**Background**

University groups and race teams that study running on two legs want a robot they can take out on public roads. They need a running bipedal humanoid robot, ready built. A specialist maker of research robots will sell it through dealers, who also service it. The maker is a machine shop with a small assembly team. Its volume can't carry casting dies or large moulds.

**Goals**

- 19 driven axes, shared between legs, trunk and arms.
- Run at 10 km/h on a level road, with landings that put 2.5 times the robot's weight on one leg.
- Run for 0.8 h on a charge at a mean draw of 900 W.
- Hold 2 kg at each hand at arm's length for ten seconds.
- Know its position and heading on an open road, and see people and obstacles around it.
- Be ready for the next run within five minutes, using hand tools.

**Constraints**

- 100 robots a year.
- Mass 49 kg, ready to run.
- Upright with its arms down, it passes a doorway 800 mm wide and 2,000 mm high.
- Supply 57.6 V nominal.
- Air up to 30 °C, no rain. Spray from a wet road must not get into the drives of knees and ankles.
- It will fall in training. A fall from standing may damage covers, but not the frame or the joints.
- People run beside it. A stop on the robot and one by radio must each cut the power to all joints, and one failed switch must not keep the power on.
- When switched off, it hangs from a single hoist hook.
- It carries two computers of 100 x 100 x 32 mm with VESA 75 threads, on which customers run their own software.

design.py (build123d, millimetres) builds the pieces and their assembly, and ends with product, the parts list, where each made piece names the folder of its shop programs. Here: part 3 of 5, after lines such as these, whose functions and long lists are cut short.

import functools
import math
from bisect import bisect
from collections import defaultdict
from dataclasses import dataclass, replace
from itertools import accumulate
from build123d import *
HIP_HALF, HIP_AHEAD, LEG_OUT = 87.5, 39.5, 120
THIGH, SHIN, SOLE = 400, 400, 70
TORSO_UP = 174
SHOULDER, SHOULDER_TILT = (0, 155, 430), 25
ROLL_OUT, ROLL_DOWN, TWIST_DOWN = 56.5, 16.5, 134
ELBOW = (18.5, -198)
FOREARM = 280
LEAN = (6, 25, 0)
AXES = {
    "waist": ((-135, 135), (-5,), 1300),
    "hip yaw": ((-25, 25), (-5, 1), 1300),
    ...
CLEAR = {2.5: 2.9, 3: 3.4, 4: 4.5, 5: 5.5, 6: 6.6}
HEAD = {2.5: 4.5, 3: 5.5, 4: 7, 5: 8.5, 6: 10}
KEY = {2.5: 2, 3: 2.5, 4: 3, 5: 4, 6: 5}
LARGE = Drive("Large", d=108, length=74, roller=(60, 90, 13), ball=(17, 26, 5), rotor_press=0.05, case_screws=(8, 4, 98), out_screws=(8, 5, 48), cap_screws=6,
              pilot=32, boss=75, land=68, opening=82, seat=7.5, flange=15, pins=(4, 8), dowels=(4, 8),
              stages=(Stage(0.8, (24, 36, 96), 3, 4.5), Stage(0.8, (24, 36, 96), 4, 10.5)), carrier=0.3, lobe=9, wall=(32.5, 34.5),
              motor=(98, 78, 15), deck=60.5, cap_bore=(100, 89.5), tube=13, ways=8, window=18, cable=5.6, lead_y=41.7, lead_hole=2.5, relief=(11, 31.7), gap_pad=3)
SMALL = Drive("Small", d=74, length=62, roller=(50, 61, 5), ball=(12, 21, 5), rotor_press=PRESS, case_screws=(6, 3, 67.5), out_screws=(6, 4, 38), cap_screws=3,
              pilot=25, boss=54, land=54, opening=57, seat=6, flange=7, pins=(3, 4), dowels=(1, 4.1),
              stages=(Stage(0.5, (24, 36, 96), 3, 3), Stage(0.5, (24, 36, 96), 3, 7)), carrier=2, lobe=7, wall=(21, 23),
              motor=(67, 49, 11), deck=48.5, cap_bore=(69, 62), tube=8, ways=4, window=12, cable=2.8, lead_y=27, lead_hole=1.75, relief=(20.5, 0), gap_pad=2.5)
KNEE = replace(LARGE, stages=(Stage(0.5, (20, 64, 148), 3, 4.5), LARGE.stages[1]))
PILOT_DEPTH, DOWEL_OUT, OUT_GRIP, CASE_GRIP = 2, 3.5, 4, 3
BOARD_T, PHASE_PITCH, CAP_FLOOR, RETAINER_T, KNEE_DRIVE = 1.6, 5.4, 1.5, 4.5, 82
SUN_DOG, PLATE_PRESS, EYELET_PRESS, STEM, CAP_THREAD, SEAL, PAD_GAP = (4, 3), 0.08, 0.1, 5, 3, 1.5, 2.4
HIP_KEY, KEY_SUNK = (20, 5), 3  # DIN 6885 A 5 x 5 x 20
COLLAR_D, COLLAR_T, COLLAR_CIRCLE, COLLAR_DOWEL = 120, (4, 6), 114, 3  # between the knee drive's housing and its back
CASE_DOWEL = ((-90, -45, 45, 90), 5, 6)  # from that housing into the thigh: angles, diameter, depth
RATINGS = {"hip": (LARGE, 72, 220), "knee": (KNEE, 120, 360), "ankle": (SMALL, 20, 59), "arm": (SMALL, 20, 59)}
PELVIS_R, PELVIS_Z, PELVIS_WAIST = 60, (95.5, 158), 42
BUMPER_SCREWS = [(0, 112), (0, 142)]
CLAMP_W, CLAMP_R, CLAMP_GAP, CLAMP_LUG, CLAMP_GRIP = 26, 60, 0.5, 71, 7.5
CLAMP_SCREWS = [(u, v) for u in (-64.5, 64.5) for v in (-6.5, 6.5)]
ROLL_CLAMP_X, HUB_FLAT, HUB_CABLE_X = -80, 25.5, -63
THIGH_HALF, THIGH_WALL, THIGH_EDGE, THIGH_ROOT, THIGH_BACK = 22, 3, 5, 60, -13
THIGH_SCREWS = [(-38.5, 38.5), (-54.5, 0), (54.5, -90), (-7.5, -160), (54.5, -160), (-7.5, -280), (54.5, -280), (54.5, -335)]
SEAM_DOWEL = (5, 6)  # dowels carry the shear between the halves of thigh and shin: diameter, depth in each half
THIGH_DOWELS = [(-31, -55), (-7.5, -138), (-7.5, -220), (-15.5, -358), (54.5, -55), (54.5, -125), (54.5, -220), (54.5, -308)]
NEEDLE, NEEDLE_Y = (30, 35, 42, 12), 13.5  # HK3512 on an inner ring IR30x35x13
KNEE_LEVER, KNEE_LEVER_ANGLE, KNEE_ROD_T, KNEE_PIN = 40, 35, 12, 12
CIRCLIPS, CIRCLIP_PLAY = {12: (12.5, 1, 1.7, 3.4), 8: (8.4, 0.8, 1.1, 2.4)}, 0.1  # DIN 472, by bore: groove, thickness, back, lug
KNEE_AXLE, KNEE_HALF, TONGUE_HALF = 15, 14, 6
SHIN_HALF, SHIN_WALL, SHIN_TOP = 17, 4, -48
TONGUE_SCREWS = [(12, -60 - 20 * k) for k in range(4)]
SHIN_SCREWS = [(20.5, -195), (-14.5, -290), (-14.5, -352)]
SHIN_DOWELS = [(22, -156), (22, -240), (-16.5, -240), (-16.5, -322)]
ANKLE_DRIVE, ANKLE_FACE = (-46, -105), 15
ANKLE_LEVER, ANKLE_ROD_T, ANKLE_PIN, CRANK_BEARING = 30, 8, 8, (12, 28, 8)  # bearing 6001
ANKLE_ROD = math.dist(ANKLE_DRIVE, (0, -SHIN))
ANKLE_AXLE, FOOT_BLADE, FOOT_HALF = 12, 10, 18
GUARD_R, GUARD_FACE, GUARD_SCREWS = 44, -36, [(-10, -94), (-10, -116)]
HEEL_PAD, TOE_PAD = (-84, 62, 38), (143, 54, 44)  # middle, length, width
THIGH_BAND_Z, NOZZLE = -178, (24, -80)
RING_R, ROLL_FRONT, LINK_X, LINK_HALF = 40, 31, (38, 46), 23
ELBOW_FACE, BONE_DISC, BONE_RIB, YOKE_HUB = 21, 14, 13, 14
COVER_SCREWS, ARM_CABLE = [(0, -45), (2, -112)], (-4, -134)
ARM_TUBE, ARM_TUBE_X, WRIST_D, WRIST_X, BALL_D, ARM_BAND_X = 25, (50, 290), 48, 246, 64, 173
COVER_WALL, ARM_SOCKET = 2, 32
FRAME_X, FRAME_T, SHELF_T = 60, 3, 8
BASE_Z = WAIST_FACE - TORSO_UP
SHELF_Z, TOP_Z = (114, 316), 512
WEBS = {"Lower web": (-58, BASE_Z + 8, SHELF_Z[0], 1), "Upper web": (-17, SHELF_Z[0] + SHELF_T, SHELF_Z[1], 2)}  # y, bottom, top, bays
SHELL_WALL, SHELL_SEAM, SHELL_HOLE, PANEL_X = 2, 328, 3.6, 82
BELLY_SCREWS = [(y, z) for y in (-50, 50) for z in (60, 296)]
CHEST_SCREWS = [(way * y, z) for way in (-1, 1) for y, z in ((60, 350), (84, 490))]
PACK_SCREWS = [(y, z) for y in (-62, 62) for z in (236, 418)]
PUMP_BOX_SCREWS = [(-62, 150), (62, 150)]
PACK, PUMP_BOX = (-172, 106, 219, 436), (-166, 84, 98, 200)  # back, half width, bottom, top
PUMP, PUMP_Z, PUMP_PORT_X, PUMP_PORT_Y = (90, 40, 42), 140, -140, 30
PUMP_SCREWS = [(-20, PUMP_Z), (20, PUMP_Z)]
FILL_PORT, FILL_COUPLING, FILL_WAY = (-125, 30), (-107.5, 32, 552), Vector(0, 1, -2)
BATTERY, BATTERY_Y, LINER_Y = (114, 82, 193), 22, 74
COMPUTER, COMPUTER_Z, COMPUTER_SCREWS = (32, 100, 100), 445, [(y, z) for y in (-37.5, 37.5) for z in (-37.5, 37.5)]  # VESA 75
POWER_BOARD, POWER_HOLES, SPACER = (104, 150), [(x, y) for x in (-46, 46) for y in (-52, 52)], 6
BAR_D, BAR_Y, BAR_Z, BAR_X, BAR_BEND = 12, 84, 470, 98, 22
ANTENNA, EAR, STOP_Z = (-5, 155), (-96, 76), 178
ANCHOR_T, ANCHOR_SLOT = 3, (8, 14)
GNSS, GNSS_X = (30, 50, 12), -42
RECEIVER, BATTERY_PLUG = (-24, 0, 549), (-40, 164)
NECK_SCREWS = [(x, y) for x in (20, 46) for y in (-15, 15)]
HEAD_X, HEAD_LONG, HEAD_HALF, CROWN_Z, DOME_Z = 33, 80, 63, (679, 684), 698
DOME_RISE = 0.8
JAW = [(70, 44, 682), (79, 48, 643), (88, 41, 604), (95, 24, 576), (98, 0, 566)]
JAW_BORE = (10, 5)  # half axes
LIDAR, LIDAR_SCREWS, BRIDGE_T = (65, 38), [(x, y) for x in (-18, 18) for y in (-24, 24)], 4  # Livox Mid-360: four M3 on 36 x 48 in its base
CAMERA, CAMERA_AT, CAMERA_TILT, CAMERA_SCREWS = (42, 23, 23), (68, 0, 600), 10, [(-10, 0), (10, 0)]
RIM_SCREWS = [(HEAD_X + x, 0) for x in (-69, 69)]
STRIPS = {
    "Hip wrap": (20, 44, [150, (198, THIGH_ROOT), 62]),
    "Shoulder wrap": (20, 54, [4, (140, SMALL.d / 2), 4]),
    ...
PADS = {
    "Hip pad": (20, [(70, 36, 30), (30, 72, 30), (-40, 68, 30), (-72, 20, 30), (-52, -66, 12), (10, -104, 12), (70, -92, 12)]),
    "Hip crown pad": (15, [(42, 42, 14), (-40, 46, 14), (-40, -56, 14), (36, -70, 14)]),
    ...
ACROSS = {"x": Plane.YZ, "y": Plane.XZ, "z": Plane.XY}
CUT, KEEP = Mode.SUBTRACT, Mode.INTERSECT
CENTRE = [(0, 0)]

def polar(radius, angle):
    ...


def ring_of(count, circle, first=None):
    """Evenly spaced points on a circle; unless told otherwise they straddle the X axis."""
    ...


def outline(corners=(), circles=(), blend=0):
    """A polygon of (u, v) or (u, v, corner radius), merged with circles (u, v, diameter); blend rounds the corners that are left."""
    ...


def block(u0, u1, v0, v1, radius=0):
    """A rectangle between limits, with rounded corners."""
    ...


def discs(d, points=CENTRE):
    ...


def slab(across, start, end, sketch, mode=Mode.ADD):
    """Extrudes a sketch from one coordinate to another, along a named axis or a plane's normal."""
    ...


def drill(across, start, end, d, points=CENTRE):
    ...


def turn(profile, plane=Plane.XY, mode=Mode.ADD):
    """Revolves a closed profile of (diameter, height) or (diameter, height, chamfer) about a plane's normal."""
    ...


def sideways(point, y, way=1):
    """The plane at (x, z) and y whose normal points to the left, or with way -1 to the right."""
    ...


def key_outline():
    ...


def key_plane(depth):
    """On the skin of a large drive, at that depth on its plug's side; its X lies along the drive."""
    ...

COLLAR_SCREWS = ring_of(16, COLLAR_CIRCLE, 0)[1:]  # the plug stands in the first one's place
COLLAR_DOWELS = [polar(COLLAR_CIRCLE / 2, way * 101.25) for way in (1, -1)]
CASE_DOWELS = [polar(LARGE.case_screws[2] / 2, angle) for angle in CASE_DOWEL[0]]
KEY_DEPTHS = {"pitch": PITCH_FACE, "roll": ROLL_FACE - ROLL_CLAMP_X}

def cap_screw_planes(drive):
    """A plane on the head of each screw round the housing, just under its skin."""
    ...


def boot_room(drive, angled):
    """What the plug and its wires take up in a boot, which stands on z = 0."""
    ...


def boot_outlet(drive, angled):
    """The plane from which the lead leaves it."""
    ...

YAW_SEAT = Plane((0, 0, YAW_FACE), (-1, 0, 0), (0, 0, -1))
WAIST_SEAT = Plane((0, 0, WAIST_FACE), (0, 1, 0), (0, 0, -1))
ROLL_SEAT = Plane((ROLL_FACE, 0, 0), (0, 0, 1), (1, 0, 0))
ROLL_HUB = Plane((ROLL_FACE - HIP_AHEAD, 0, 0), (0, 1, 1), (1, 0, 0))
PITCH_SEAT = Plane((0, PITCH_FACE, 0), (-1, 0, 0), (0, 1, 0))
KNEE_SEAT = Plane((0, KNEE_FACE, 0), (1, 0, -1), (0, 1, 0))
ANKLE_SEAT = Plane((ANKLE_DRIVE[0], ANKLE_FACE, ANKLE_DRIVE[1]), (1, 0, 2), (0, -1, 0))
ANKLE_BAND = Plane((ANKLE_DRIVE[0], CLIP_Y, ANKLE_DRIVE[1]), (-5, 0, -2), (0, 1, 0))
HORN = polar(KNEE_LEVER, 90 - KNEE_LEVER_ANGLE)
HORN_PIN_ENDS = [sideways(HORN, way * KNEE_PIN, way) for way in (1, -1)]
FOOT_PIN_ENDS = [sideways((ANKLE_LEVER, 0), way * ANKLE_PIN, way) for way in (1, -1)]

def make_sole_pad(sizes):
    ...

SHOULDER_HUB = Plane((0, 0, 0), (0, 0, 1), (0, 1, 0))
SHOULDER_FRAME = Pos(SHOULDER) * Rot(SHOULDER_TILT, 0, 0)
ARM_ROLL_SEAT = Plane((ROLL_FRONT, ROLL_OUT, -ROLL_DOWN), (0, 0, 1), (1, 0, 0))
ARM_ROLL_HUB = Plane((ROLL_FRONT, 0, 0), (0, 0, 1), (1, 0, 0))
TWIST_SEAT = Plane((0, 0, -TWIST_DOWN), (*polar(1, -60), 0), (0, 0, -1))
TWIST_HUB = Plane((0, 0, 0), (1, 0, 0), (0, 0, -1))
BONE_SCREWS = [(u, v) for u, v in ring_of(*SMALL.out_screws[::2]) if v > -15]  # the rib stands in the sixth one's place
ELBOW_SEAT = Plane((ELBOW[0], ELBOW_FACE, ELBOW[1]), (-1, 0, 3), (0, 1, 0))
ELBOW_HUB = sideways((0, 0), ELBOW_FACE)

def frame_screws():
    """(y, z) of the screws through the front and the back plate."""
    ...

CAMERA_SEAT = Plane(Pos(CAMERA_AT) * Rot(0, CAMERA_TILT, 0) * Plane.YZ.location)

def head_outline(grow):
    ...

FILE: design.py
def make_head_frame():
    """Neck, open jaw and crown plate. The camera looks out over the chin; the lidar hangs from a bridge, and its lead runs inside the jaw."""
    foot, half, roof = TOP_Z + SHELF_T, LIDAR[0] / 2 + 0.5, CROWN_Z[1] + LIDAR[1]
    with BuildPart() as head:
        slab("y", -23, 23, outline([(10, foot), (55, foot), (55, 551, 3), (95, 556), (95, 577), (40, 578, 20), (10, 556, 10)]))
        slab("z", foot, 600, outline([(10, -23, 7), (58, -23, 30), (97, -14), (97, 14), (58, 23, 30), (10, 23, 7)]), KEEP)
        path = Edge.make_spline([Vector(p) for p in JAW] + [Vector(x, -y, z) for x, y, z in JAW[-2::-1]])
        across = Plane(path @ 0, x_dir=(path % 0).cross(Vector(0, 1, 0)), z_dir=path % 0)
        with BuildSketch(across):
            Ellipse(13, 7.5)
        sweep(path=path)
        slab("z", CROWN_Z[0] + 1, 700, block(0, 120, -70, 70), CUT)
        slab("z", *CROWN_Z, head_outline(0))
        slab("x", HEAD_X - 24, HEAD_X + 24, block(-half - BRIDGE_T, half + BRIDGE_T, CROWN_Z[0], roof + BRIDGE_T, 3))
        slab("y", -50, 50, block(HEAD_X - 13, HEAD_X + 13, CROWN_Z[1], roof - 8, 4), CUT)
        slab("z", CROWN_Z[0], roof, block(HEAD_X - half, HEAD_X + half, -half, half, 3), CUT)
        drill("z", roof, roof + BRIDGE_T, CLEAR[3], [(HEAD_X + x, y) for x, y in LIDAR_SCREWS])
        slab(CAMERA_SEAT, -BRIDGE_T, 0, block(-16, 16, -27, CAMERA[1] / 2, 3))
        slab(CAMERA_SEAT, 0, 14, block(-16, 16, -27, -CAMERA[1] / 2 - 0.3))
        drill(CAMERA_SEAT, -BRIDGE_T, 0, CLEAR[3], CAMERA_SCREWS)
        with BuildSketch(across):
            Ellipse(*JAW_BORE)
        sweep(path=path, mode=CUT)
        # the jaw's hollow opens through the crown plate, for the lead and for the powder
        for end, way in ((0, -1), (1, 1)):
            with BuildSketch(Plane(path @ end, x_dir=across.x_dir, z_dir=path % end * way).offset(-1)):
                Ellipse(*[half + 0.5 for half in JAW_BORE])
            extrude(amount=8, mode=CUT)
        drill("x", HEAD_X, JAW[-1][0], 9, [(0, JAW[-1][2] - 0.5)])
        drill("z", foot, 600, 16, [(HEAD_X, 0)])
        drill("z", foot, foot + 10, 5, NECK_SCREWS)
        with Locations(*[Pos(x, y, CROWN_Z[0]) * Rot(180, 0, 0) for x, y in RIM_SCREWS]):
            CounterSinkHole(CLEAR[4] / 2, 1.12 * 4, CROWN_Z[1] - CROWN_Z[0], 90)
    return head.part


def make_head_rim():
    with BuildPart() as rim:
        slab("z", CROWN_Z[0], DOME_Z + 16, head_outline(3.5))
        slab("z", CROWN_Z[0], DOME_Z + 16, head_outline(-3), CUT)
        slab("z", CROWN_Z[1], DOME_Z - 4.5, (head_outline(-1) - head_outline(-17)) & block(-100, 150, -6, 6))
        drill("z", CROWN_Z[1], DOME_Z, 5, RIM_SCREWS)
        slab("z", CROWN_Z[0], CROWN_Z[1], head_outline(0.4), CUT)
        slab("z", DOME_Z - 4, DOME_Z + 16, head_outline(0.2), CUT)
        slab("y", -70, 70, outline([(130, DOME_Z + 1), (70, DOME_Z - 2, 100), (0, DOME_Z - 2, 100), (-60, DOME_Z + 12), (-60, 730), (130, 730)]), CUT)
    return rim.part


def make_head_dome():
    with BuildPart() as dome:
        with BuildSketch(Plane.XY.offset(DOME_Z - 4)):
            add(head_outline(0))
            add(head_outline(-COVER_WALL), mode=CUT)
            add(block(-100, 150, 0, -100), mode=CUT)
        revolve(axis=Axis((0, 0, DOME_Z - 4), (1, 0, 0)), revolution_arc=180)
        scale(by=(1, 1, DOME_RISE), about=(0, 0, DOME_Z - 4))
    return dome.part


def make_power_board():
    with BuildPart() as board:
        slab("z", 0, BOARD_T, block(-POWER_BOARD[0] / 2, POWER_BOARD[0] / 2, -POWER_BOARD[1] / 2, POWER_BOARD[1] / 2))
        drill("z", 0, BOARD_T, 3.2, POWER_HOLES)
        drill("z", 0, BOARD_T, 26)
    return board.part


# ======== Pads, bands and straps ========

def make_pad(name):
    thickness, corners = PADS[name]
    with BuildPart() as pad:
        slab("z", 0, thickness, outline(corners))
    return pad.part


def make_hip_pad():
    """Its hole takes the thigh's boss."""
    with BuildPart() as pad:
        add(make_pad("Hip pad"))
        drill("z", 0, PADS["Hip pad"][0], NEEDLE[2] + 11)
    return pad.part


def strip_stations(name):
    """Each stretch of a strip, with the place where it starts and, for a bend, the centre."""
    thickness, _, run = STRIPS[name]
    place = Location()
    for stretch in run:
        if isinstance(stretch, tuple):
            angle, radius = stretch
            centre = Pos(0, 0, radius + thickness if angle > 0 else -radius)
            yield stretch, place, (place * centre).position
            place = place * centre * Rot(0, -angle, 0) * centre.inverse()
        else:
            yield stretch, place, None
            place = place * Pos(stretch, 0, 0)


def make_strip(name):
    """Starts at the origin along X, is as wide as it reaches along Y, and wraps toward Z."""
    thickness, width, _ = STRIPS[name]
    end = block(0, width, 0, thickness).moved(Plane.YZ.location)
    with BuildPart() as strip:
        for stretch, place, centre in strip_stations(name):
            if centre is None:
                extrude(end.moved(place), stretch, dir=Plane(place).x_dir)
            else:
                revolve(end.moved(place), Axis(centre, (0, -stretch[0], 0)), abs(stretch[0]))
    return strip.part


# ======== Bought parts ========

def make_screw(kind, d, length):
    """ISO 4762 cap, ISO 7380 button or ISO 10642 countersunk screw."""
    head = {"Cap": [(d, 0), (HEAD[d], 0), (HEAD[d], d, d / 10), (0, d)],
            "Button": [(d, 0), (1.9 * d, 0), (1.9 * d, 0.1 * d), (1.6 * d, 0.3 * d), (0.9 * d, 0.55 * d), (0, 0.55 * d)],
            "Flat": [(d, -0.62 * d), (2.24 * d, 0), (0, 0)]}[kind]
    with BuildPart() as screw:
        turn([(0, -length), (d, -length, d / 10), *head])
        with BuildSketch(Plane.XY.offset(head[-1][1])):
            RegularPolygon(KEY[d] / 2 * (1 if kind == "Cap" else 0.8), 6, major_radius=False)
        extrude(amount=-0.45 * d, mode=CUT)
    return screw.part


def make_battery():
    """A quick-change pack with a tab for its locking screw, a grip, and the button that switches it on; its inner face is y = 0."""
    depth, width, height = BATTERY
    with BuildPart() as pack:
        slab("z", 0, height, block(-depth / 2, depth / 2, 0, width, 10))
        slab("y", 88 - BATTERY_Y, 91 - BATTERY_Y, block(-12, 12, -SHELF_T - 1, 4, 3))
        drill("y", 60, width, CLEAR[4], [(0, -SHELF_T / 2)])
        slab("y", width - 10, width, block(-26, 26, height - 50, height - 28, 8), CUT)
        slab("y", width - 1.5, width, discs(18, [(0, height - 72)]) - discs(14, [(0, height - 72)]), CUT)
        drill("y", width - 8, width, 10, [(way * BATTERY_PLUG[0], BATTERY_PLUG[1] - SHELF_Z[0] - SHELF_T) for way in (1, -1)])
    return pack.part


def make_battery_plug():
    """An angled plug, which lies along the pack's outer face."""
    with BuildPart() as plug:
        add(make_case(20, 48, 13))
        slab("z", 0, -7.5, discs(10.02))
    return plug.part


def make_bar_tag():
    """The timing tag, stuck on the chest bar."""
    with BuildPart() as tag:
        slab("y", -23, 23, block(0, 11, -11, 11, 3.5))
        drill("y", -23, 23, BAR_D)
    return tag.part


def make_computer():
    depth, width, height = COMPUTER
    with BuildPart() as computer:
        slab("z", 0, depth, block(-width / 2, width / 2, -height / 2, height / 2, 8))
        drill("z", 0, 9, 4, COMPUTER_SCREWS)
        for x in range(-36, 37, 12):
            slab("z", depth - 6, depth, block(x - 3, x + 3, -height, height), CUT)
    return computer.part


def make_case(length, width, height):
    """A small bought unit that stands on z = 0."""
    with BuildPart() as case:
        slab("z", 0, height, block(-length / 2, length / 2, -width / 2, width / 2, 3))
    return case.part


def make_lidar():
    """Hangs upside down by its base, with its window under the crown."""
    side, height = LIDAR
    with BuildPart() as lidar:
        Sphere(22)
        add(make_case(side, side, height))
        drill("z", height, height - 5, 3, LIDAR_SCREWS)
    return lidar.part


def make_camera():
    """Looks along Z through two lenses."""
    with BuildPart() as camera:
        add(make_case(*CAMERA))
        drill("z", CAMERA[2], CAMERA[2] - 0.6, 9, CAMERA_SCREWS)
        drill("z", 0, 5, 3, CAMERA_SCREWS)
    return camera.part


def make_hip_key():
    with BuildPart() as key:
        slab("z", -KEY_SUNK, HIP_KEY[1] - KEY_SUNK, key_outline())
        chamfer(key.edges().group_by(Axis.Z)[-1], 0.3)
    return key.part


def make_antenna():
    with BuildPart() as antenna:
        turn([(0, 0), (28, 0), (32, 12), (88, 16, 2), (88, 23, 2), (76, 24), (72, 38), (0, 41)])
        fillet(antenna.edges().filter_by(GeomType.CIRCLE).sort_by(Axis.Z)[-1], 10)
        drill("z", 0, 11, 5)
    return antenna.part


def make_pump():
    with BuildPart() as pump:
        add(make_case(*PUMP))
        drill("z", 0, 8, 3, [(y, 0) for y, _ in PUMP_SCREWS])
    return pump.part


def make_bladder():
    """Its flat neck leaves the back pack through a slot."""
    back, _, low, high = PACK
    with BuildPart() as bladder:
        slab("x", back + COVER_WALL, -PANEL_X - 4, block(-54, 54, low + 20, high - 10))
        fillet(bladder.edges(), 16)
        slab("z", high - 15, high - 11, block(back - 46, back + 30, -50, 50))
    return bladder.part


def make_bladder_clip():
    back, _, _, high = PACK
    with BuildPart() as clip:
        slab("y", -85, 85, block(back - 52, back - 38, high - 19, high - 7, 4))
        slab("y", -85, 85, block(back - 46, back - 30, high - 15, high - 11), CUT)
    return clip.part


def make_stop_button():
    with BuildPart() as button:
        turn([(0, -16), (16, -16), (16, 0), (24, 0), (24, 4), (16, 4), (16, 10), (32, 10), (32, 19, 3), (0, 19)])
    return button.part


# ======== Layout: links, joints, copies and the order of assembly ========

X, Y, Z = Vector(1, 0, 0), Vector(0, 1, 0), Vector(0, 0, 1)
places, bodies = defaultdict(list), defaultdict(list)
joins, joints, loops, couples, drives, tools, order = [], [], [], [], [], [], []
links, fitted = {}, {}
THREADED = ("waist", "hip yaw", "hip roll", "shoulder pitch", "shoulder roll")  # a lead passes through these drives


def rounded(vector):
    return [round(v, 5) for v in vector]

class Link:
    """One rigid body. Places on it are given as on the left limb; a right one (side -1) mirrors them."""

    def __init__(self, name, frame, side=1):
        self.name, self.frame, self.side = name, frame, side

    def point(self, *local):
        x, y, z = Vector(*local)
        return rounded((self.frame * Pos(x, self.side * y, z)).position)

    def way(self, *local):
        return rounded((Vector(self.point(*local)) - self.frame.position).normalized())

    def place(self, local):
        plane = local if isinstance(local, Plane) else Plane(local)
        return self.frame * Plane(*[(v.X, self.side * v.Y, v.Z) for v in (plane.origin, plane.x_dir, plane.z_dir)]).location

    def hinge(self, joint, name, local, axis, angle=0, travel=None):
        """The next link, turned by angle about an axis of the local frame."""
        joints.append({"name": joint, "type": "hinge", "on": self.name, "moves": name, "at": self.point(local.position),
                       "axis": self.way(((local * Pos(axis)).position - local.position) * self.side)} | ({"range": [end - angle for end in travel]} if travel else {}))
        links[name] = Link(name, self.place(local * Rot(*(axis * angle))), self.side)
        return links[name]

    def carry(self, piece, local=Plane.XY):
        places[piece].append(self.place(local))
        bodies[self.name].append(f"{piece}-{len(places[piece])}")
        return bodies[self.name][-1]

    def step(self, steps, copies, way, travel=150):
        steps.append({"put": list(copies), "from": self.way(way), "travel": travel} if any("put" in s for s in steps) else {"put": list(copies)})

    def led_in(self, copies, *moves):
        """A step of several straight moves, each a way and a length, from the place outward."""
        return {"put": copies, "path": [rounded(Vector(self.way(way)) * length) for way, length in moves]}

    def fit(self, steps, piece, way, local=Plane.XY, travel=150, **held):
        """Puts one copy on from that way; press=copy, glue=copy and the like join it."""
        copy = self.carry(piece, local)
        self.step(steps, [copy], way, travel)
        joins.extend([copy, other, how] for how, other in held.items())
        return copy

    def screw(self, steps, piece, plane, points=CENTRE, clear=12):
        """Screws whose heads bear on the plane, driven against its normal."""
        copies = [self.carry(piece, plane.location * Pos(u, v)) for u, v in points]
        self.step(steps, copies, plane.z_dir, int(piece.rpartition("x")[2]) + clear)
        return copies

    def group(self, steps, name, inner, way, travel=200):
        steps.append({"group": name, "steps": inner})
        self.step(steps, ["@" + name], way, travel)


def facing(axis, at, way=1):
    """The plane across a named axis that faces that way, and what turns the axis's (u, v) into its own."""
    base = ACROSS[axis]
    normal = {"x": X, "y": Y, "z": Z}[axis]
    return Plane(normal * at, base.x_dir, normal * way), (normal * way).dot(base.z_dir)


def screws(link, steps, piece, axis, at, way, points, clear=12):
    plane, flip = facing(axis, at, way)
    return link.screw(steps, piece, plane, [(u, flip * v) for u, v in points], clear)


def build_drive(joint, duty, carrier, seat, driven, hub, housing, cap, turns=None):
    """All pieces of one drive, and the steps that build it. seat is its face on the carrying link, hub the same face on the driven one."""
    drive, rated, peak = RATINGS[duty]
    size, steps = drive.name, []
    gear = "Knee" if drive is KNEE else size
    spinning = carrier.hinge(f"{joint} rotor", f"{joint} rotor", seat.location, Z)
    case, rotor, out = [Link(link.name, frame) for link, frame in ((carrier, carrier.place(seat)), (spinning, spinning.frame), (driven, driven.place(hub)))]

    def unit(way, *parts):
        copies = [link.carry(*part) for link, *part in parts]
        case.step(steps, copies, way, 80)
        return copies

    def ball_bearing(depth):
        return unit(-Z, (case, f"{size} rotor bearing outer", Pos(0, 0, -depth)), (rotor, f"{size} rotor bearing inner", Pos(0, 0, -depth)))

    shell = case.fit(steps, housing, Z)
    front = ball_bearing(drive.journals[0])
    stator, magnets = unit(-Z, (case, f"{size} stator"), (rotor, f"{size} rotor"))
    shaft = rotor.fit(steps, f"{size} rotor shaft", -Z, press=magnets)
    rear = ball_bearing(drive.journals[1])
    plate = case.fit(steps, f"{size} bearing plate", -Z, press=shell)
    ring, sun, planets = unit(Z, (case, f"{gear} ring gear"), (rotor, f"{gear} sun gear"), (out, f"{gear} planet carrier"))
    if drive is SMALL:
        flange = out.fit(steps, "Small output flange", Z, glue=planets)  # the pins carry the torque; anaerobic retaining compound fills their play
    else:
        pinned = []
        flange = out.fit(pinned, "Large output flange", Z)
        pins = [out.carry("Planet pin", Pos(*place)) for place in drive.pin_places]
        out.step(pinned, pins, -Z, 30)
        joins.extend([pin, flange, "press"] for pin in pins)
        out.group(steps, f"{joint} flange", pinned, Z, 80)
    roller = unit(Z, (case, f"{size} output bearing outer"), (out, f"{size} output bearing inner"))
    tube = out.fit(steps, "Knee encoder stem" if drive is KNEE else f"{size} cable tube", Z, glue=flange)
    rotor.fit(steps, f"{size} rotor encoder ring", -Z, glue=shaft)
    out.fit(steps, f"{gear} output encoder ring", -Z, glue=tube)
    if joint.endswith(THREADED):
        out.fit(steps, f"{size} eyelet", -Z, press=tube)
    case.fit(steps, "Small gap pad" if drive is SMALL else "Gap pad", -Z, Pos(0, 0, -drive.pad_seat - drive.gap_pad), glue=plate)
    board = case.fit(steps, f"{size} driver board", -Z, Pos(0, 0, BOARD_T - drive.deck) * Rot(180, 0, 0))
    screws(case, steps, "Cap screw M2.5x6", "z", -drive.deck, -1, drive.board_holes)
    case.fit(steps, f"{size} cap seal", -Z, Pos(0, 0, -drive.plate[1] - SEAL / 2))
    joins.extend([[stator, shell, "glue"], [ring, shell, "glue"], [sun, shaft, "glue"], [roller[0], shell, "glue"], [roller[1], flange, "glue"],
                  [front[0], shell, "glue"], [front[1], shaft, "press"], [rear[0], plate, "glue"], [rear[1], shaft, "press"]])
    if drive is not SMALL:
        joins.append([stator, board, "solder"])
    couples.append({"follows": f"{joint} rotor", "drive": turns or joint, "ratio": drive.ratio * round(Vector(joints[-1]["axis"]).dot(
        Vector(next(j["axis"] for j in joints if j["name"] == joint)))), "between": [sun, planets], "unit": True})
    speed = next(axis[2] for name, axis in AXES.items() if joint.endswith(name))
    # knee and ankle motors turn their cranks, which the rods pass on 1:1
    drives.append({"joint": joint, "by": [stator, magnets], "rated": rated, "peak": peak, "speed": speed, "brake": False})
    fitted[joint] = built = dict(drive=drive, case=case, out=out, steps=steps, housing=shell, stator=stator, board=board)
    if cap:
        built["cap"] = case.fit(steps, cap, -Z)
        for plane in cap_screw_planes(drive):
            case.screw(steps, "Flat screw M3x6" if drive is SMALL else "Flat screw M3x8", plane)
    return built


def plug_in(built, steps, angled=False):
    """Pushes the boot, with the lead's plug in it, into the drive's window."""
    drive = built["drive"]
    place = drive.plug.offset(-boot_room(drive, angled)[1])
    built["boot"] = built["case"].fit(steps, f"{'Angled' if angled else drive.name} plug boot", X, place, 25, press=built["cap"])
    built["outlet"] = Plane(place.location * boot_outlet(drive, angled).location)


def set_dowels(link, steps, piece, z, points, into):
    dowels = [link.carry(piece, Pos(x, y, z)) for x, y in points]
    link.step(steps, dowels, Z, 30)
    joins.extend([dowel, into, "press"] for dowel in dowels)


def dowel_seam(link, steps, points, way, into):
    dowels = [link.carry("Dowel 5x12", sideways(point, -SEAM_DOWEL[1])) for point in points]
    link.step(steps, dowels, way, 30)
    joins.extend([dowel, into, "press"] for dowel in dowels)


def retain(built, clamp):
    built["case"].fit(built["steps"], "Hip key", X, key_plane(KEY_DEPTHS[clamp]), 20, press=built["housing"])
    built["case"].fit(built["steps"], "Bearing retainer", Z)
    built["case"].screw(built["steps"], "Flat screw M4x10", Plane.XY.offset(RETAINER_T), ring_of(*LARGE.case_screws[::2]))


def mount(built, name, steps):
    """Sets a drive into its seat and screws it there."""
    drive = built["drive"]
    built["case"].group(steps, f"{name} drive", built["steps"], -Z)
    built["case"].screw(steps, "Cap screw M4x10" if drive is LARGE else "Cap screw M3x8", Plane.XY.offset(CASE_GRIP), ring_of(*drive.case_screws[::2]))
    plug_in(built, steps)


def bolt_output(built, steps, clear=30):
    drive = built["drive"]
    return built["out"].screw(steps, "Cap screw M4x10" if drive is SMALL else "Cap screw M5x16", Plane.XY.offset(OUT_GRIP), ring_of(*drive.out_screws[::2]), clear)


def next_link(link, axis_name, name, local, axis):
    travel, angles, _ = AXES[axis_name]
    hand = "left" if link.side > 0 else "right"
    return link.hinge(f"{hand} {axis_name}", f"{hand} {name}", local, axis, angles[link.side < 0], travel)


def push_rod(link, follower, axis_name, centre, pivot, lever, rest):
    """A parallelogram: the crank about centre and the follower about pivot have equal levers, rest degrees ahead of upright."""
    hand, (travel, angles, _) = link.name.split()[0], AXES[axis_name]
    angle, slant = angles[link.side < 0], math.degrees(math.atan2(centre[0] - pivot[0], centre[1] - pivot[1]))
    crank = link.hinge(f"{hand} {axis_name} crank", f"{hand} {axis_name} crank", Pos(centre[0], 0, centre[1]), Y, angle, travel)
    x, z = polar(lever, 90 - rest)
    rod = crank.hinge(f"{hand} {axis_name} rod", f"{hand} {axis_name} rod", Pos(x, 0, z), Y, slant - angle, [slant - end for end in travel[::-1]])
    loops.append({"between": [rod.name, follower.name], "at": follower.point(x, 0, z), "axis": follower.way(Y)})
    return crank, rod, (x, z)


def build_rod(rod, title, length):
    steps = []
    bar = rod.fit(steps, f"{title} rod", Y)
    for z in (0, -length):
        rod.fit(steps, f"{title} rod bush", Y, sideways((0, z), 0), 30, press=bar)
    return steps


def fit_circlips(link, steps, d, ends, into):
    for end in ends:
        link.fit(steps, f"Circlip {d}", end.z_dir, end.offset(2 * CIRCLIP_PLAY), 20, snap=into)


def build_hip(side):
    name, root = "left hip yaw" if side > 0 else "right hip yaw", Link("pelvis", pelvis.frame, side)
    yaw = next_link(root, "hip yaw", "hip yaw link", Pos(0, HIP_HALF), Z)
    seat = Plane(Pos(0, HIP_HALF) * YAW_SEAT.location * Rot(0, 0, -45))
    mount(build_drive(name, "hip", root, seat, yaw, YAW_SEAT, "Large black housing", "Large black cap"), name, order)


def build_leg(side):
    hand, title = ("left", "Left") if side > 0 else ("right", "Right")
    yaw = links[f"{hand} hip yaw link"]
    roll = next_link(yaw, "hip roll", "hip roll link", Pos(HIP_AHEAD, 0), X)
    thigh = next_link(roll, "hip pitch", "thigh", Pos(0, LEG_OUT), Y)
    shin = next_link(thigh, "knee", "shin", Pos(0, 0, -THIGH), Y)
    foot = next_link(shin, "ankle", "foot", Pos(0, 0, -SHIN), Y)
    knee_crank, knee_rod, _ = push_rod(thigh, shin, "knee", (0, 0), (0, -THIGH), KNEE_LEVER, KNEE_LEVER_ANGLE)
    ankle_crank, ankle_rod, _ = push_rod(shin, foot, "ankle", ANKLE_DRIVE, (0, -SHIN), ANKLE_LEVER, 90)
    knee_hub, ankle_hub = Plane(KNEE_SEAT.origin, (HORN[0], 0, HORN[1]), Y), sideways((0, 0), ANKLE_FACE, -1)

    bracket = yaw.fit(order, "Hip yaw bracket", -Z)
    bolt_output(fitted[f"{hand} hip yaw"], order)

    roll_drive = build_drive(f"{hand} hip roll", "hip", yaw, ROLL_SEAT, roll, ROLL_HUB, "Large housing", "Large black cap")
    retain(roll_drive, "roll")
    yaw.group(order, f"{hand} hip roll drive", roll_drive["steps"], -Z)
    under = Plane((ROLL_CLAMP_X, 0, 0), Y, -Z)
    yaw.fit(order, "Clamp cap", -Z, under, clamp=roll_drive["housing"])
    yaw.screw(order, "Cap screw M5x16", under.offset(CLAMP_GRIP), CLAMP_SCREWS)
    plug_in(roll_drive, order)
    roll_drive["saddle"] = yaw.fit(order, "Lead saddle", -Z, Pos(ROLL_CLAMP_X, 0, 0), 30)
    screws(yaw, order, "Cap screw M3x8", "z", -CLAMP_R - 3, -1, [(ROLL_CLAMP_X, 0)])
    ring = roll.fit(order, "Hip ring", X)
    bolt_output(roll_drive, order)

    pitch_drive = build_drive(f"{hand} hip pitch", "hip", roll, PITCH_SEAT, thigh, KNEE_SEAT.offset(-KNEE_DRIVE), "Large housing", "Large cap")
    knee_drive = build_drive(f"{hand} knee", "knee", thigh, KNEE_SEAT, knee_crank, knee_hub, "Knee housing", None, f"{hand} knee crank")
    stack, drum = pitch_drive["steps"], knee_drive["case"]
    retain(pitch_drive, "pitch")
    knee_drive["cap"] = thigh.fit(stack, "Knee drive back", Y, KNEE_SEAT)
    bolt_output(pitch_drive, stack)
    set_dowels(drum, stack, "Dowel 3x10", -KNEE.seam - COLLAR_T[1], COLLAR_DOWELS, knee_drive["cap"])
    set_dowels(drum, knee_drive["steps"], "Dowel 5x12", -CASE_DOWEL[2], CASE_DOWELS, knee_drive["housing"])
    thigh.group(stack, f"{hand} knee drive", knee_drive["steps"], Y)
    drum.screw(stack, "Cap screw M3x10", Plane.XY.offset(COLLAR_T[0] - KNEE.seam), COLLAR_SCREWS)
    plug_in(pitch_drive, stack, angled=True)
    roll.group(order, f"{hand} hip pitch drive", stack, X)
    ahead = Plane((0, 0, 0), Z, X)
    roll.fit(order, "Clamp cap", X, ahead, clamp=pitch_drive["housing"])
    roll.screw(order, "Cap screw M5x16", ahead.offset(CLAMP_GRIP), CLAMP_SCREWS)
    joins.extend([[bracket, roll_drive["housing"], "clamp"], [ring, pitch_drive["housing"], "clamp"]])

    inner = thigh.fit(order, f"{title} thigh inner", Y)
    plug_in(knee_drive, order, angled=True)
    drum.screw(order, "Cap screw M4x10", Plane.XY.offset(CASE_GRIP), ring_of(*LARGE.case_screws[::2]))
    dowel_seam(thigh, order, THIGH_DOWELS, Y, inner)
    thigh.fit(order, "Mist nozzle", -Y, Plane((NOZZLE[0], -THIGH_HALF, NOZZLE[1]), (-NOZZLE[0], 0, -NOZZLE[1]), -Y), 20)
    crank = knee_crank.fit(order, f"{title} knee crank", Y, knee_hub)
    bolt_output(knee_drive, order)
    knee_crank.fit(order, "Needle bearing ring", Y, sideways((0, 0), NEEDLE_Y - 0.5), 30, press=crank)

    sole = []
    blade = foot.fit(sole, "Foot", Y)
    for way in (1, -1):
        foot.fit(sole, "Ankle bush", Y * way, sideways((0, 0), way * FOOT_BLADE, way), 40, press=blade)
    for pad, sizes in (("Heel pad", HEEL_PAD), ("Toe pad", TOE_PAD)):
        foot.fit(sole, pad, -Z, Pos(sizes[0], 0, -SOLE), 30, glue=blade)
    ankle_rod.group(sole, f"{hand} ankle rod", build_rod(ankle_rod, "Ankle", ANKLE_ROD), Z)
    foot.fit(sole, "Pin 8x16", -Y, sideways((ANKLE_LEVER, 0), ANKLE_PIN, -1), 40, press=blade)
    fit_circlips(foot, sole, ANKLE_PIN, FOOT_PIN_ENDS, blade)
    small_crank = ankle_crank.fit(sole, f"{title} ankle crank", Z, ankle_hub)
    ankle_crank.fit(sole, "Pin 8x16", -Y, sideways((ANKLE_LEVER, 0), 7.5, -1), 40, press=small_crank)
    bearing = [shin.carry("Crank bearing outer", sideways(ANKLE_DRIVE, -SHIN_HALF)), ankle_crank.carry("Crank bearing inner", sideways((0, 0), -SHIN_HALF))]
    shin.step(sole, bearing, -Y, 30)

    knee = []
    fitting = shin.fit(knee, "Knee fitting", Y)
    for way in (1, -1):
        shin.fit(knee, "Knee bush", Y * way, sideways((0, 0), way * KNEE_HALF, way), 40, press=fitting)
    knee_rod.group(knee, f"{hand} knee rod", build_rod(knee_rod, "Knee", THIGH), X)
    shin.fit(knee, "Pin 12x24", Y, sideways(HORN, -KNEE_PIN), 40, press=fitting)
    fit_circlips(shin, knee, KNEE_PIN, HORN_PIN_ENDS, fitting)

    lower = []
    dowel_seam(shin, lower, SHIN_DOWELS, -Y, shin.fit(lower, f"{title} shin outer", Y))
    ankle_drive = build_drive(f"{hand} ankle", "ankle", shin, ANKLE_SEAT, ankle_crank, ankle_hub, "Small housing", "Small cap", f"{hand} ankle crank")
    clip = shin.fit(ankle_drive["steps"], "Hose clip", Y, ANKLE_BAND, 60, clamp=ankle_drive["housing"])
    shin.fit(ankle_drive["steps"], "Ankle nozzle", -Y, ANKLE_BAND, 60, clamp=clip)
    mount(ankle_drive, f"{hand} ankle", lower)
    shin.group(lower, f"{hand} foot", sole, -Y, 120)
    bolt_output(ankle_drive, lower)
    shin.fit(lower, "Ankle axle", -Y, sideways((0, -SHIN), 0), 60)
    shin.group(lower, f"{hand} knee", knee, -Y)
    joins.extend([[bearing[0], shin.fit(lower, f"{title} shin inner", -Y), "glue"], [bearing[1], small_crank, "press"]])
    screws(shin, lower, "Cap screw M6x25", "y", 6.5 - SHIN_HALF, -1, TONGUE_SCREWS)
    screws(shin, lower, "Cap screw M4x20", "y", 4.5 - SHIN_HALF, -1, SHIN_SCREWS)
    for way in (1, -1):
        screws(shin, lower, "Button screw M5x12", "y", way * SHIN_HALF, way, [(0, -SHIN)])
    shin.fit(lower, f"{title} crank guard", -Y)
    screws(shin, lower, "Cap screw M3x8", "y", -SHIN_HALF - 3, -1, GUARD_SCREWS)

    order.append({"group": f"{hand} lower leg", "steps": lower})
    order.append(thigh.led_in([f"@{hand} lower leg"], (-Z, 48), (Y, 200)))
    knee_crank.fit(order, "Pin 12x24", Y, sideways(HORN, -KNEE_PIN), 50, press=crank)
    fit_circlips(knee_crank, order, KNEE_PIN, HORN_PIN_ENDS[:1], crank)
    thigh.fit(order, "Knee axle", Y, sideways((0, -THIGH), 0), 70)
    shell = []
    outer = thigh.fit(shell, f"{title} thigh outer", Y)
    thigh.fit(shell, "Needle bearing", -Y, sideways((0, 0), NEEDLE_Y), 40, press=outer)
    thigh.group(order, f"{hand} outer thigh", shell, Y)
    screws(thigh, order, "Cap screw M3x25", "y", THIGH_HALF - 3.5, 1, THIGH_SCREWS)
    for way in (1, -1):
        screws(thigh, order, "Button screw M5x12", "y", way * THIGH_HALF, way, [(0, -THIGH)])
    wrap(thigh, "Thigh band", (THIGH_BACK, 0.5, THIGH_BAND_Z - STRIPS["Thigh band"][1] / 2), Y, X, outer)
    foam = wrap(thigh, "Hip wrap", (THIGH_ROOT, 0, -STRIPS["Hip wrap"][2][0]), Z, -X, outer, open_side=True)
    thigh.fit(order, "Thigh pad", X, Plane(X * (THIGH_ROOT + STRIPS["Hip wrap"][0]), Y * side, X), 30, glue=foam)
    under = outer
    for pad, y in (("Hip pad", THIGH_HALF), ("Hip crown pad", THIGH_HALF + PADS["Hip pad"][0])):
        under = stick(thigh, pad, y, under)


def wrap(link, piece, start, heading, inward, onto, open_side=False):
    """Wraps a strip round a piece, from a start on that piece's skin, in the middle of the strip's width."""
    thickness, width, _ = STRIPS[piece]
    copy = link.carry(piece, Plane(start, heading, inward))
    places[piece][-1] *= Pos(0, -width / 2, -thickness)
    order.append({"put": [copy]} | ({"from": link.way(Y), "travel": 100} if open_side else {"in_place": "wound"}))
    joins.append([copy, onto, "glue"])  # foam and bands are taped on, and the pull loop is sewn shut
    return copy


def stick(link, piece, y, onto):
    """Sticks a flat pad on a limb's outer face; on the right limb the same pad lies turned over."""
    plane = Plane.XZ.offset(-y - PADS[piece][0]) if link.side > 0 else sideways((0, 0), y)
    return link.fit(order, piece, Y, plane, 40, glue=onto)


def build_shoulder(side):
    hand = "left" if side > 0 else "right"
    root = Link("torso", torso.frame, side)
    pitch = next_link(root, "shoulder pitch", "shoulder", SHOULDER_FRAME, Y)
    seat, steps = Plane(SHOULDER_FRAME * SHOULDER_HUB.location), []
    root.fit(steps, "Shoulder barrel", Y, seat)
    mount(build_drive(f"{hand} shoulder pitch", "arm", root, seat, pitch, SHOULDER_HUB, "Small black housing", "Small black cap"), f"{hand} shoulder pitch", steps)
    return steps


def build_arm(side):
    hand, title = ("left", "Left") if side > 0 else ("right", "Right")
    pitch = links[f"{hand} shoulder"]
    roll = next_link(pitch, "shoulder roll", "shoulder link", Pos(0, ROLL_OUT, -ROLL_DOWN) * Rot(-SHOULDER_TILT, 0, 0), X)
    arm = next_link(roll, "arm twist", "upper arm", Pos(0, 0, -TWIST_DOWN), Z)
    fore = next_link(arm, "elbow", "forearm", Pos(ELBOW[0], 0, ELBOW[1]), Y)

    def add_drive(name, *where, cap="Small black cap"):
        built = build_drive(f"{hand} {name}", "arm", *where, "Small black housing", cap)
        mount(built, f"{hand} {name}", order)
        return built

    pitch.fit(order, f"{title} shoulder bracket", Y)
    bolt_output(fitted[f"{hand} shoulder pitch"], order)
    roll_drive = add_drive("shoulder roll", pitch, ARM_ROLL_SEAT, roll, ARM_ROLL_HUB)
    hanger = roll.fit(order, "Shoulder link", X)
    bolt_output(roll_drive, order)
    twist_drive = add_drive("arm twist", roll, TWIST_SEAT, arm, TWIST_HUB, cap="Twist cap")
    order[-3] = roll.led_in(order[-3]["put"], (Z, 7), (Y, 150))
    arm.fit(order, f"{title} arm bone", -Z)
    twist_drive["out"].screw(order, "Cap screw M4x20", Plane.XY.offset(BONE_DISC), [(u, side * v) for u, v in BONE_SCREWS])
    order[-1] = arm.led_in(order[-1]["put"], (-Z, 50), (-Y, 15), (-X, 200))
    elbow_drive = add_drive("elbow", arm, ELBOW_SEAT, fore, ELBOW_HUB)
    for half, way, seat in (("inner", -1, 6), ("outer", 1, ELBOW_FACE + SMALL.seat + 2)):
        arm.fit(order, f"{title} arm cover {half}", Y * way, travel=70)
        screws(arm, order, "Cap screw M3x8", "y", seat, way, COVER_SCREWS, clear=50)

    steps, along = [], Plane((0, 0, 0), Z, X)
    yoke = fore.fit(steps, "Forearm yoke", Y, Rot(0 if side > 0 else 180, 0, 0))
    tube = fore.fit(steps, "Forearm tube", X, along, glue=yoke)
    sleeve = fore.fit(steps, f"{title} forearm sleeve", X, travel=260, glue=tube)
    ball = fore.fit(steps, "Ball hand", X, along.offset(FOREARM), 60, glue=tube)
    fore.group(order, f"{hand} forearm", steps, Y)
    bolt_output(elbow_drive, order)
    tools.append({"on": ball, "at": fore.point(FOREARM + BALL_D / 2, 0, 0), "payload_kg": 2})
    wrap(fore, "Wrist band", (ARM_BAND_X + STRIPS["Wrist band"][1] / 2, -1, -WRIST_D / 2), Y, Z, sleeve)
    stick(fore, "Elbow pad", ELBOW_FACE + YOKE_HUB, yoke)
    roll.fit(order, "Shoulder pad", X, Plane(X * LINK_X[1], Y * side, X), 40, glue=hanger)
    for link, piece, drive, seat, depth, start, way in ((pitch, "Shoulder wrap", roll_drive, ARM_ROLL_SEAT, 31, -22, -1), (roll, "Arm wrap", twist_drive, TWIST_SEAT, 24, -10, 1)):
        outward = seat.x_dir.rotate(Axis((0, 0, 0), seat.z_dir), start)
        heading = seat.z_dir.cross(outward) * way
        foam = wrap(link, piece, seat.origin - seat.z_dir * depth + outward * SMALL.d / 2 - heading * STRIPS[piece][2][0], heading, -outward, drive["housing"], link is pitch)
    wrap(roll, "Arm cuff", (-STRIPS["Arm cuff"][2][1][1], -1, 24 - TWIST_DOWN), Y, X, foam)


def build_frame():
    steps = []
    torso.fit(steps, "Torso base", Z, Pos(0, 0, BASE_Z))
    waist = build_drive("waist", "hip", torso, WAIST_SEAT.offset(TORSO_UP), pelvis, WAIST_SEAT, "Large black housing", "Waist cap")
    mount(waist, "waist", steps)
    torso.group(order, "waist", steps, Z)
    bolt_output(waist, order, clear=100)


def set_inserts(steps, into, z, points):
    inserts = [torso.carry("Insert M4", Pos(x, y, z) * Rot(180, 0, 0)) for x, y in points]
    torso.step(steps, inserts, -Z, 20)
    joins.extend([insert, into, "press"] for insert in inserts)  # knurled and melted in


def hang_strap():
    """The lifting strap leans back from an anchor on each ear of the top plate."""
    up, eye, anchors = Vector(-1, 0, 4).normalized(), (EAR[0], TOP_Z + SHELF_T / 2), []
    for way in (1, -1):
        anchors.append(torso.fit(order, "Strap anchor", Y * way, Plane((eye[0], way * EAR[1], eye[1]), up, Y * way), 30))
        screws(torso, order, "Cap screw M5x12", "y", way * (EAR[1] + ANCHOR_T), way, [eye])
    fold = next(centre for stretch, _, centre in strip_stations("Lifting strap") if centre is not None and stretch[0] == 180)
    bar = Plane(Vector(eye[0], EAR[1] + ANCHOR_T / 2, eye[1]) + up * (ANCHOR_SLOT[1] + 1.3), -up, Y)
    strap = torso.carry("Lifting strap", bar.location * Pos(-fold.X, -STRIPS["Lifting strap"][1] / 2, -fold.Z))
    order.append({"put": [strap], "in_place": "threaded"})
    joins.extend([strap, anchor, "tie"] for anchor in anchors)


def build_torso(shoulders):
    face = FRAME_X + FRAME_T

    def wall(way, computer):
        steps = []
        plate = torso.fit(steps, "Frame plate", X, Plane.YZ.offset(FRAME_X if way > 0 else -face))
        for y in (-LINER_Y, LINER_Y):
            torso.fit(steps, "Battery liner", -X * way, Plane((way * FRAME_X, y, 0), -Y * way, -X * way), 20, glue=plate)
        torso.fit(steps, computer, -X * way, Plane((way * FRAME_X, 0, COMPUTER_Z), Y, -X * way))
        screws(torso, steps, "Cap screw M4x10", "x", way * face, way, [(y, COMPUTER_Z + z) for y, z in COMPUTER_SCREWS])
        torso.group(order, "front wall" if way > 0 else "back wall", steps, X * way)

    wall(1, "Navigation computer")
    lower = torso.fit(order, "Shelf", -X, Pos(0, 0, SHELF_Z[0]))
    for name, (y, *_) in WEBS.items():
        torso.fit(order, name, -X, Plane.XZ.offset(-y - SHELF_T / 2))
    torso.fit(order, "Inertial unit", Z, Pos(49, 4, SHELF_Z[0] + SHELF_T), 60, glue=lower)  # on mounting tape, as are both receivers
    steps, deck = [], SHELF_Z[1] + SHELF_T
    torso.fit(steps, "Shelf", Z, Pos(0, 0, SHELF_Z[1]))
    torso.step(steps, [torso.carry("Board spacer", Pos(x, y, deck)) for x, y in POWER_HOLES], Z, 20)
    torso.fit(steps, "Power board", Z, Pos(0, 0, deck + SPACER))
    screws(torso, steps, "Cap screw M3x14", "z", deck + SPACER + BOARD_T, 1, POWER_HOLES)
    torso.group(order, "power deck", steps, -X)
    for hand, steps in zip(("left", "right"), shoulders):
        torso.group(order, f"{hand} shoulder barrel", steps, -X)

    steps = []
    crown = torso.fit(steps, "Head frame", Z)
    set_inserts(steps, crown, TOP_Z + SHELF_T, NECK_SCREWS)
    steps.append(torso.led_in([torso.carry("Lidar", Pos(HEAD_X, 0, CROWN_Z[1]))], (-Z, 48), (-X, 150)))
    screws(torso, steps, "Cap screw M3x8", "z", CROWN_Z[1] + LIDAR[1] + BRIDGE_T, 1, [(HEAD_X + x, y) for x, y in LIDAR_SCREWS])
    steps.append(torso.led_in([torso.carry("Depth camera", CAMERA_SEAT)], (CAMERA_SEAT.y_dir, 25), (X, 80)))
    torso.screw(steps, "Cap screw M3x8", Plane(CAMERA_SEAT.offset(-BRIDGE_T).origin, Y, -CAMERA_SEAT.z_dir), CAMERA_SCREWS)
    lid = []
    rim = torso.fit(lid, "Head rim", Z)
    set_inserts(lid, rim, CROWN_Z[1], RIM_SCREWS)
    torso.fit(lid, "Head dome", Z, glue=rim)
    torso.group(steps, "dome", lid, Z)
    screws(torso, steps, "Flat screw M4x10", "z", CROWN_Z[0], -1, RIM_SCREWS)
    top = torso.fit(steps, "Top plate", -Z, Pos(0, 0, TOP_Z))
    screws(torso, steps, "Cap screw M4x16", "z", TOP_Z, -1, NECK_SCREWS)
    torso.fit(steps, "Satellite receiver", -Z, Pos(GNSS_X, 0, TOP_Z - GNSS[2]), 30, glue=top)
    torso.group(order, "head", steps, Z)
    screws(torso, order, "Cap screw M4x10", "x", face, 1, frame_screws())
    torso.fit(order, "Chest shell", X)
    screws(torso, order, "Cap screw M3x8", "x", face + 4, 1, CHEST_SCREWS)
    bar = torso.fit(order, "Chest bar", X, Pos(0, 0, BAR_Z))
    screws(torso, order, "Button screw M5x12", "x", FRAME_X, -1, [(-BAR_Y, BAR_Z), (BAR_Y, BAR_Z)])
    wall(-1, "Motion computer")
    screws(torso, order, "Cap screw M4x10", "x", -face, -1, frame_screws())

    steps = []
    back = torso.fit(steps, "Upper back shell", X)
    torso.fit(steps, "Stop receiver", Z, Pos(RECEIVER), 40, glue=back)
    nape = torso.fit(steps, "Nape pad", -X, Plane.YZ.offset(-PANEL_X - PADS["Nape pad"][0]), 40, glue=back)
    torso.fit(steps, "Fill coupling", -X, Plane(FILL_COUPLING, X, -FILL_WAY), 20, glue=nape)  # taped on
    torso.group(order, "upper back", steps, -X)
    screws(torso, order, "Cap screw M3x8", "x", -face - 4, -1, CHEST_SCREWS)
    for way, piece in ((-1, "Lower back shell"), (1, "Belly shell")):
        belly = torso.fit(order, piece, X * way)
        screws(torso, order, "Cap screw M3x8", "x", way * (face + 4), way, BELLY_SCREWS)

    steps = []
    torso.fit(steps, "Pump box", X)
    panel = Plane((PUMP_BOX[0], 0, STOP_Z), Y, -X)
    torso.fit(steps, "Stop button", -X, panel, 40)
    torso.fit(steps, "Stop button nut", X, panel.offset(-COVER_WALL), 100)
    torso.fit(steps, "Mist pump", X, Plane((PUMP_BOX[0] + COVER_WALL, 0, PUMP_Z), Y, X))
    screws(torso, steps, "Cap screw M3x8", "x", PUMP_BOX[0], -1, PUMP_SCREWS)
    torso.group(order, "pump", steps, -X)
    steps = []
    pack = torso.fit(steps, "Back pack", X)
    bladder = torso.fit(steps, "Water bladder", X, glue=pack)  # on a hook-and-loop patch
    torso.fit(steps, "Bladder clip", Y, travel=200, clamp=bladder)
    for way, y in ((1, PACK[1] + PADS["Pack strap"][0]), (-1, -PACK[1])):
        torso.fit(steps, "Pack strap", Y * way, Plane.XZ.offset(-y), 20, glue=pack)
    torso.group(order, "back pack", steps, -X)
    screws(torso, order, "Cap screw M3x25", "x", -PANEL_X - 2, -1, PACK_SCREWS + PUMP_BOX_SCREWS, clear=92)

    for turned in (Rot(0, 0, 0), Rot(0, 0, 180)):
        way = round(Plane(turned).y_dir.Y)
        battery = torso.fit(order, "Battery", Y * way, turned * Pos(0, BATTERY_Y, SHELF_Z[0] + SHELF_T))
        screws(torso, order, "Cap screw M4x10", "y", way * 91, way, [(0, SHELF_Z[0] + SHELF_T / 2)])
        torso.fit(order, "Battery plug", Y * way, sideways(BATTERY_PLUG, way * (BATTERY_Y + BATTERY[1]), way), 30, press=battery)  # plugged in
        torso.fit(order, "Satellite antenna", Z, Pos(ANTENNA[0], way * ANTENNA[1], TOP_Z + SHELF_T), 60)
    screws(torso, order, "Cap screw M5x16", "z", TOP_Z, -1, [ANTENNA, (ANTENNA[0], -ANTENNA[1])])
    hang_strap()
    under, x = belly, PANEL_X
    for pad in ("Chest pad", "Bib pad", "Race bib"):
        under, x = torso.fit(order, pad, X, Plane.YZ.offset(x), 60, glue=under), x + PADS[pad][0]
    torso.fit(order, "Timing tag", X, Pos(BAR_X, 38, BAR_Z), 30, glue=bar)
    down = Vector(0.4, 0, -1).normalized()
    outward = Vector(1, 0, 0.4).normalized()
    wrap(torso, "Pull loop", Vector(BAR_X, 7, BAR_Z) + down * STRIPS["Pull loop"][2][0] - outward * BAR_D / 2, -down, outward, bar)


def hip_height():
    _, yaw, roll, pitch, knee, ankle = [angles[-1] for _, angles, _ in list(AXES.values())[:6]]
    foot = (Rot(*LEAN) * Pos(0, -HIP_HALF) * Rot(0, 0, -yaw) * Pos(HIP_AHEAD, 0) * Rot(-roll, 0, 0) * Pos(0, -LEG_OUT) * Rot(0, pitch, 0)
            * Pos(0, 0, -THIGH) * Rot(0, knee, 0) * Pos(0, 0, -SHIN) * Rot(0, ankle, 0))
    return -(foot * Pos(HEEL_PAD[0], 0, -SOLE) * make_sole_pad(HEEL_PAD)).bounding_box().min.Z


pelvis = links["pelvis"] = Link("pelvis", Pos(0, 0, hip_height()) * Rot(0, 0, -90) * Rot(*LEAN))
pelvis.fit(order, "Pelvis", Z)
torso = pelvis.hinge("waist", "torso", Pos(0, 0, TORSO_UP), Z, AXES["waist"][1][0], AXES["waist"][0])
pelvis.fit(order, "Pelvis bumper", X)
screws(pelvis, order, "Cap screw M3x8", "x", PELVIS_WAIST + 3, 1, BUMPER_SCREWS)
for limb_side in (1, -1):
    build_hip(limb_side)
build_frame()
shoulder_steps = [build_shoulder(limb_side) for limb_side in (1, -1)]
for limb_side in (1, -1):
    build_leg(limb_side)
build_torso(shoulder_steps)
for limb_side in (1, -1):
    build_arm(limb_side)

# ======== Wiring ========

# 57.6 V: each pack feeds its own side (J1, J2), 8 A in the mean, 25 A rms in a sprint. The packs dock dead and have their own buttons, BMS and
#   fuses; they meet only through two diodes, which feed the converters.
# Drives: on each side two MOSFET switches in series with a soft start, then a fuse for each branch:
#   20 A for the three hip drives (J3, J6), 20 A for the knee and 5 A for the ankle (J4, J7), 5 A for the arm (J5, J8), 20 A for the waist (J9).
#   A push-off takes 44 A in knee or hip for 15% of the stride, which is 17 A rms, on three AWG18 wires and three contacts a pole.
#   Each motor has its driver board, with both encoders and a thermistor, under its cap; its windings end on J3 there,
#   a small motor's as wires, a large one's as copper pins of 4 mm2.
#   A large motor takes 26 A at its rated torque and 80 A at its peak, a small one 6.2 A and 19 A. No joint has a brake.
# 12 V, 3.3 A from the left converter: motion computer with its fan (J10), inertial unit (J13), stop loop, mist pump (J16).
# 12 V, 3.3 A from the right one: navigation computer with its fan (J11), which feeds lidar, camera and the satellite receiver with its antennas.
# Stop: one contact of the button (J14) and the radio receiver's (J15) hold the first switch of each side, the button's other contact and the
#   computer's ENABLE the second. The computer reads both rails back (J12).

harnesses = []
CHAIN = {8: "VBAT VBAT VBAT RS485_A GND GND GND RS485_B".split(), 4: "VBAT RS485_A GND RS485_B".split()}
COLOURS = {"VBAT": "red", "GND": "black", "RS485_A": "white", "RS485_B": "blue"}
BUSES = ("LEG_L", "LEG_R", "ARM_L", "ARM_R", "TRUNK")
HEAVY = {"amps": 6.5}  # Micro-Fit contacts 43030-0038 on AWG18, six of them loaded
POWER, DECK = "Power board-1", SHELF_Z[1] + SHELF_T + SPACER
PORT_X, PORT_Y, PORT_Z = FRAME_X - 13, COMPUTER[1] / 2, COMPUTER_Z - COMPUTER[2] / 2


def along(link, *points):
    return [link.point(*point) for point in points]


def socket(board, number, **words):
    return {"board": board, "ref": f"J{number}", "keyed": "numbered sleeve"} | words


def port(link, copy, by, at, out, row=X, **words):
    return {"on": copy, "by": by, "at": link.point(at), "out": link.way(out), "row": link.way(row), "keyed": "numbered sleeve"} | words


def taped(link, copy, at, way):
    return {"by": "tape", "on": copy, "at": link.point(at), "along": link.way(way), "after": copy}


def potted(link, copy, at, way):
    """Held by a bead of silicone, where the wires' twist ends."""
    return taped(link, copy, at, way) | {"by": "glue"}


def tied(link, copy, at, way):
    return {"tie": copy, "at": link.point(at), "along": link.way(way)}


def inlet(joint):
    """A drive's inlet; the plug's housing and its boot go on after threading."""
    built = fitted[joint]
    return socket(built["board"], 1, drawn=built["boot"], after=built["boot"], fitted_in_place=True, **(HEAVY if built["drive"] is not SMALL else {}))


def into_boot(joint):
    return along(fitted[joint]["case"], *[fitted[joint]["outlet"].offset(out).origin for out in (6, 0, -4)])


def tree(name, after, ends, runs, wires=(), cables=(), holds=()):
    """runs: a cover, and ends, free lengths, points and holds in turn."""
    holds, laid = dict(holds), []
    for cover, way in runs:
        via = []
        for stop in way:
            if isinstance(stop, dict):
                label = f"hold {len(holds) + 1}"
                holds[label], stop = stop, label
            via.append(stop)
        laid.append({"via": via} | ({"cover": cover} if cover else {}))
    harnesses.append({"name": name, "ends": ends, "holds": holds, "runs": laid, "wires": list(wires), "cables": list(cables)} | ({"after": after} if after else {}))


def harness(name, after, first, last, way, cores=(), cover=None, cable=None):
    """One lead from end to end. cores: net, pin, pin, wire, amps."""
    tree(name, after, {"a": first, "b": last}, [(cover, ["a", *way, "b"])], [[net, f"a.{a}", f"b.{b}", wire, amps] for net, a, b, wire, amps in cores],
         [cable | {"from": "a", "to": "b"}] if cable else [])


def chain_cores(drive, amps, rail=None, bus=None):
    """Supply and data pair into a drive; rail and bus are their names on the power board."""
    names = {"VBAT": f"V_{rail}>VBAT"} if rail else {}
    names |= {f"RS485_{line}": f"{bus}_{line}>RS485_{line}" for line in "AB" if bus}
    heavy = ("AWG22", amps) if drive is SMALL else ("AWG18", round(amps / 3, 1))
    return [(names.get(net, net), pin, pin, f"{gauge} PTFE flex {COLOURS[net]}", load)
            for pin, net in enumerate(CHAIN[drive.ways], 1) for gauge, load in [("AWG26", 0.05) if "RS485" in net else heavy]]


def straight_cores(nets, gauge, amps):
    colours = ["red", "white", "blue", "green", "yellow", "grey"]
    return [(net, pin, pin, f"{gauge} {'black' if net == 'GND' else colours[(pin - 1) % 6]}", amps) for pin, net in enumerate(nets.split(), 1)]


def onward_lead(joint, onward, amps, inside, hold, outside, cover="braid"):
    """From a drive's outlet as loose wires to a hold, and from there under a cover to the next drive."""
    source = fitted[joint]
    drive = source["drive"]
    depths = (drive.deck - 3, 30, 0) if joint.endswith(THREADED) else (drive.length,)
    bore = along(source["case"], *[(0, 0, -depth) for depth in depths])
    tree(f"{onward} lead", source["board"], {"a": socket(source["board"], 2, **(HEAVY if drive is LARGE else {})), "b": inlet(onward)},
         [(None, ["a", inside[0], *bore, *inside[1:], "hold"]), (cover, ["hold", *outside, *into_boot(onward), "b"])],
         [[net, f"a.{a}", f"b.{b}", wire, load] for net, a, b, wire, load in chain_cores(drive, amps)], holds={"hold": hold})


def wire_windings(joint, built):
    lead = port(built["case"], built["stator"], "lead", (0, SMALL.lead_y, -SMALL.stack[1] - 2), -Z, -X, pitch=PHASE_PITCH)
    harness(f"{joint} windings", built["board"], lead, socket(built["board"], 3, out=built["case"].way(Z)), [SMALL.deck - SMALL.stack[1] - 4.5],
            straight_cores("PHASE_U PHASE_V PHASE_W", "AWG20 PTFE", 6.2))
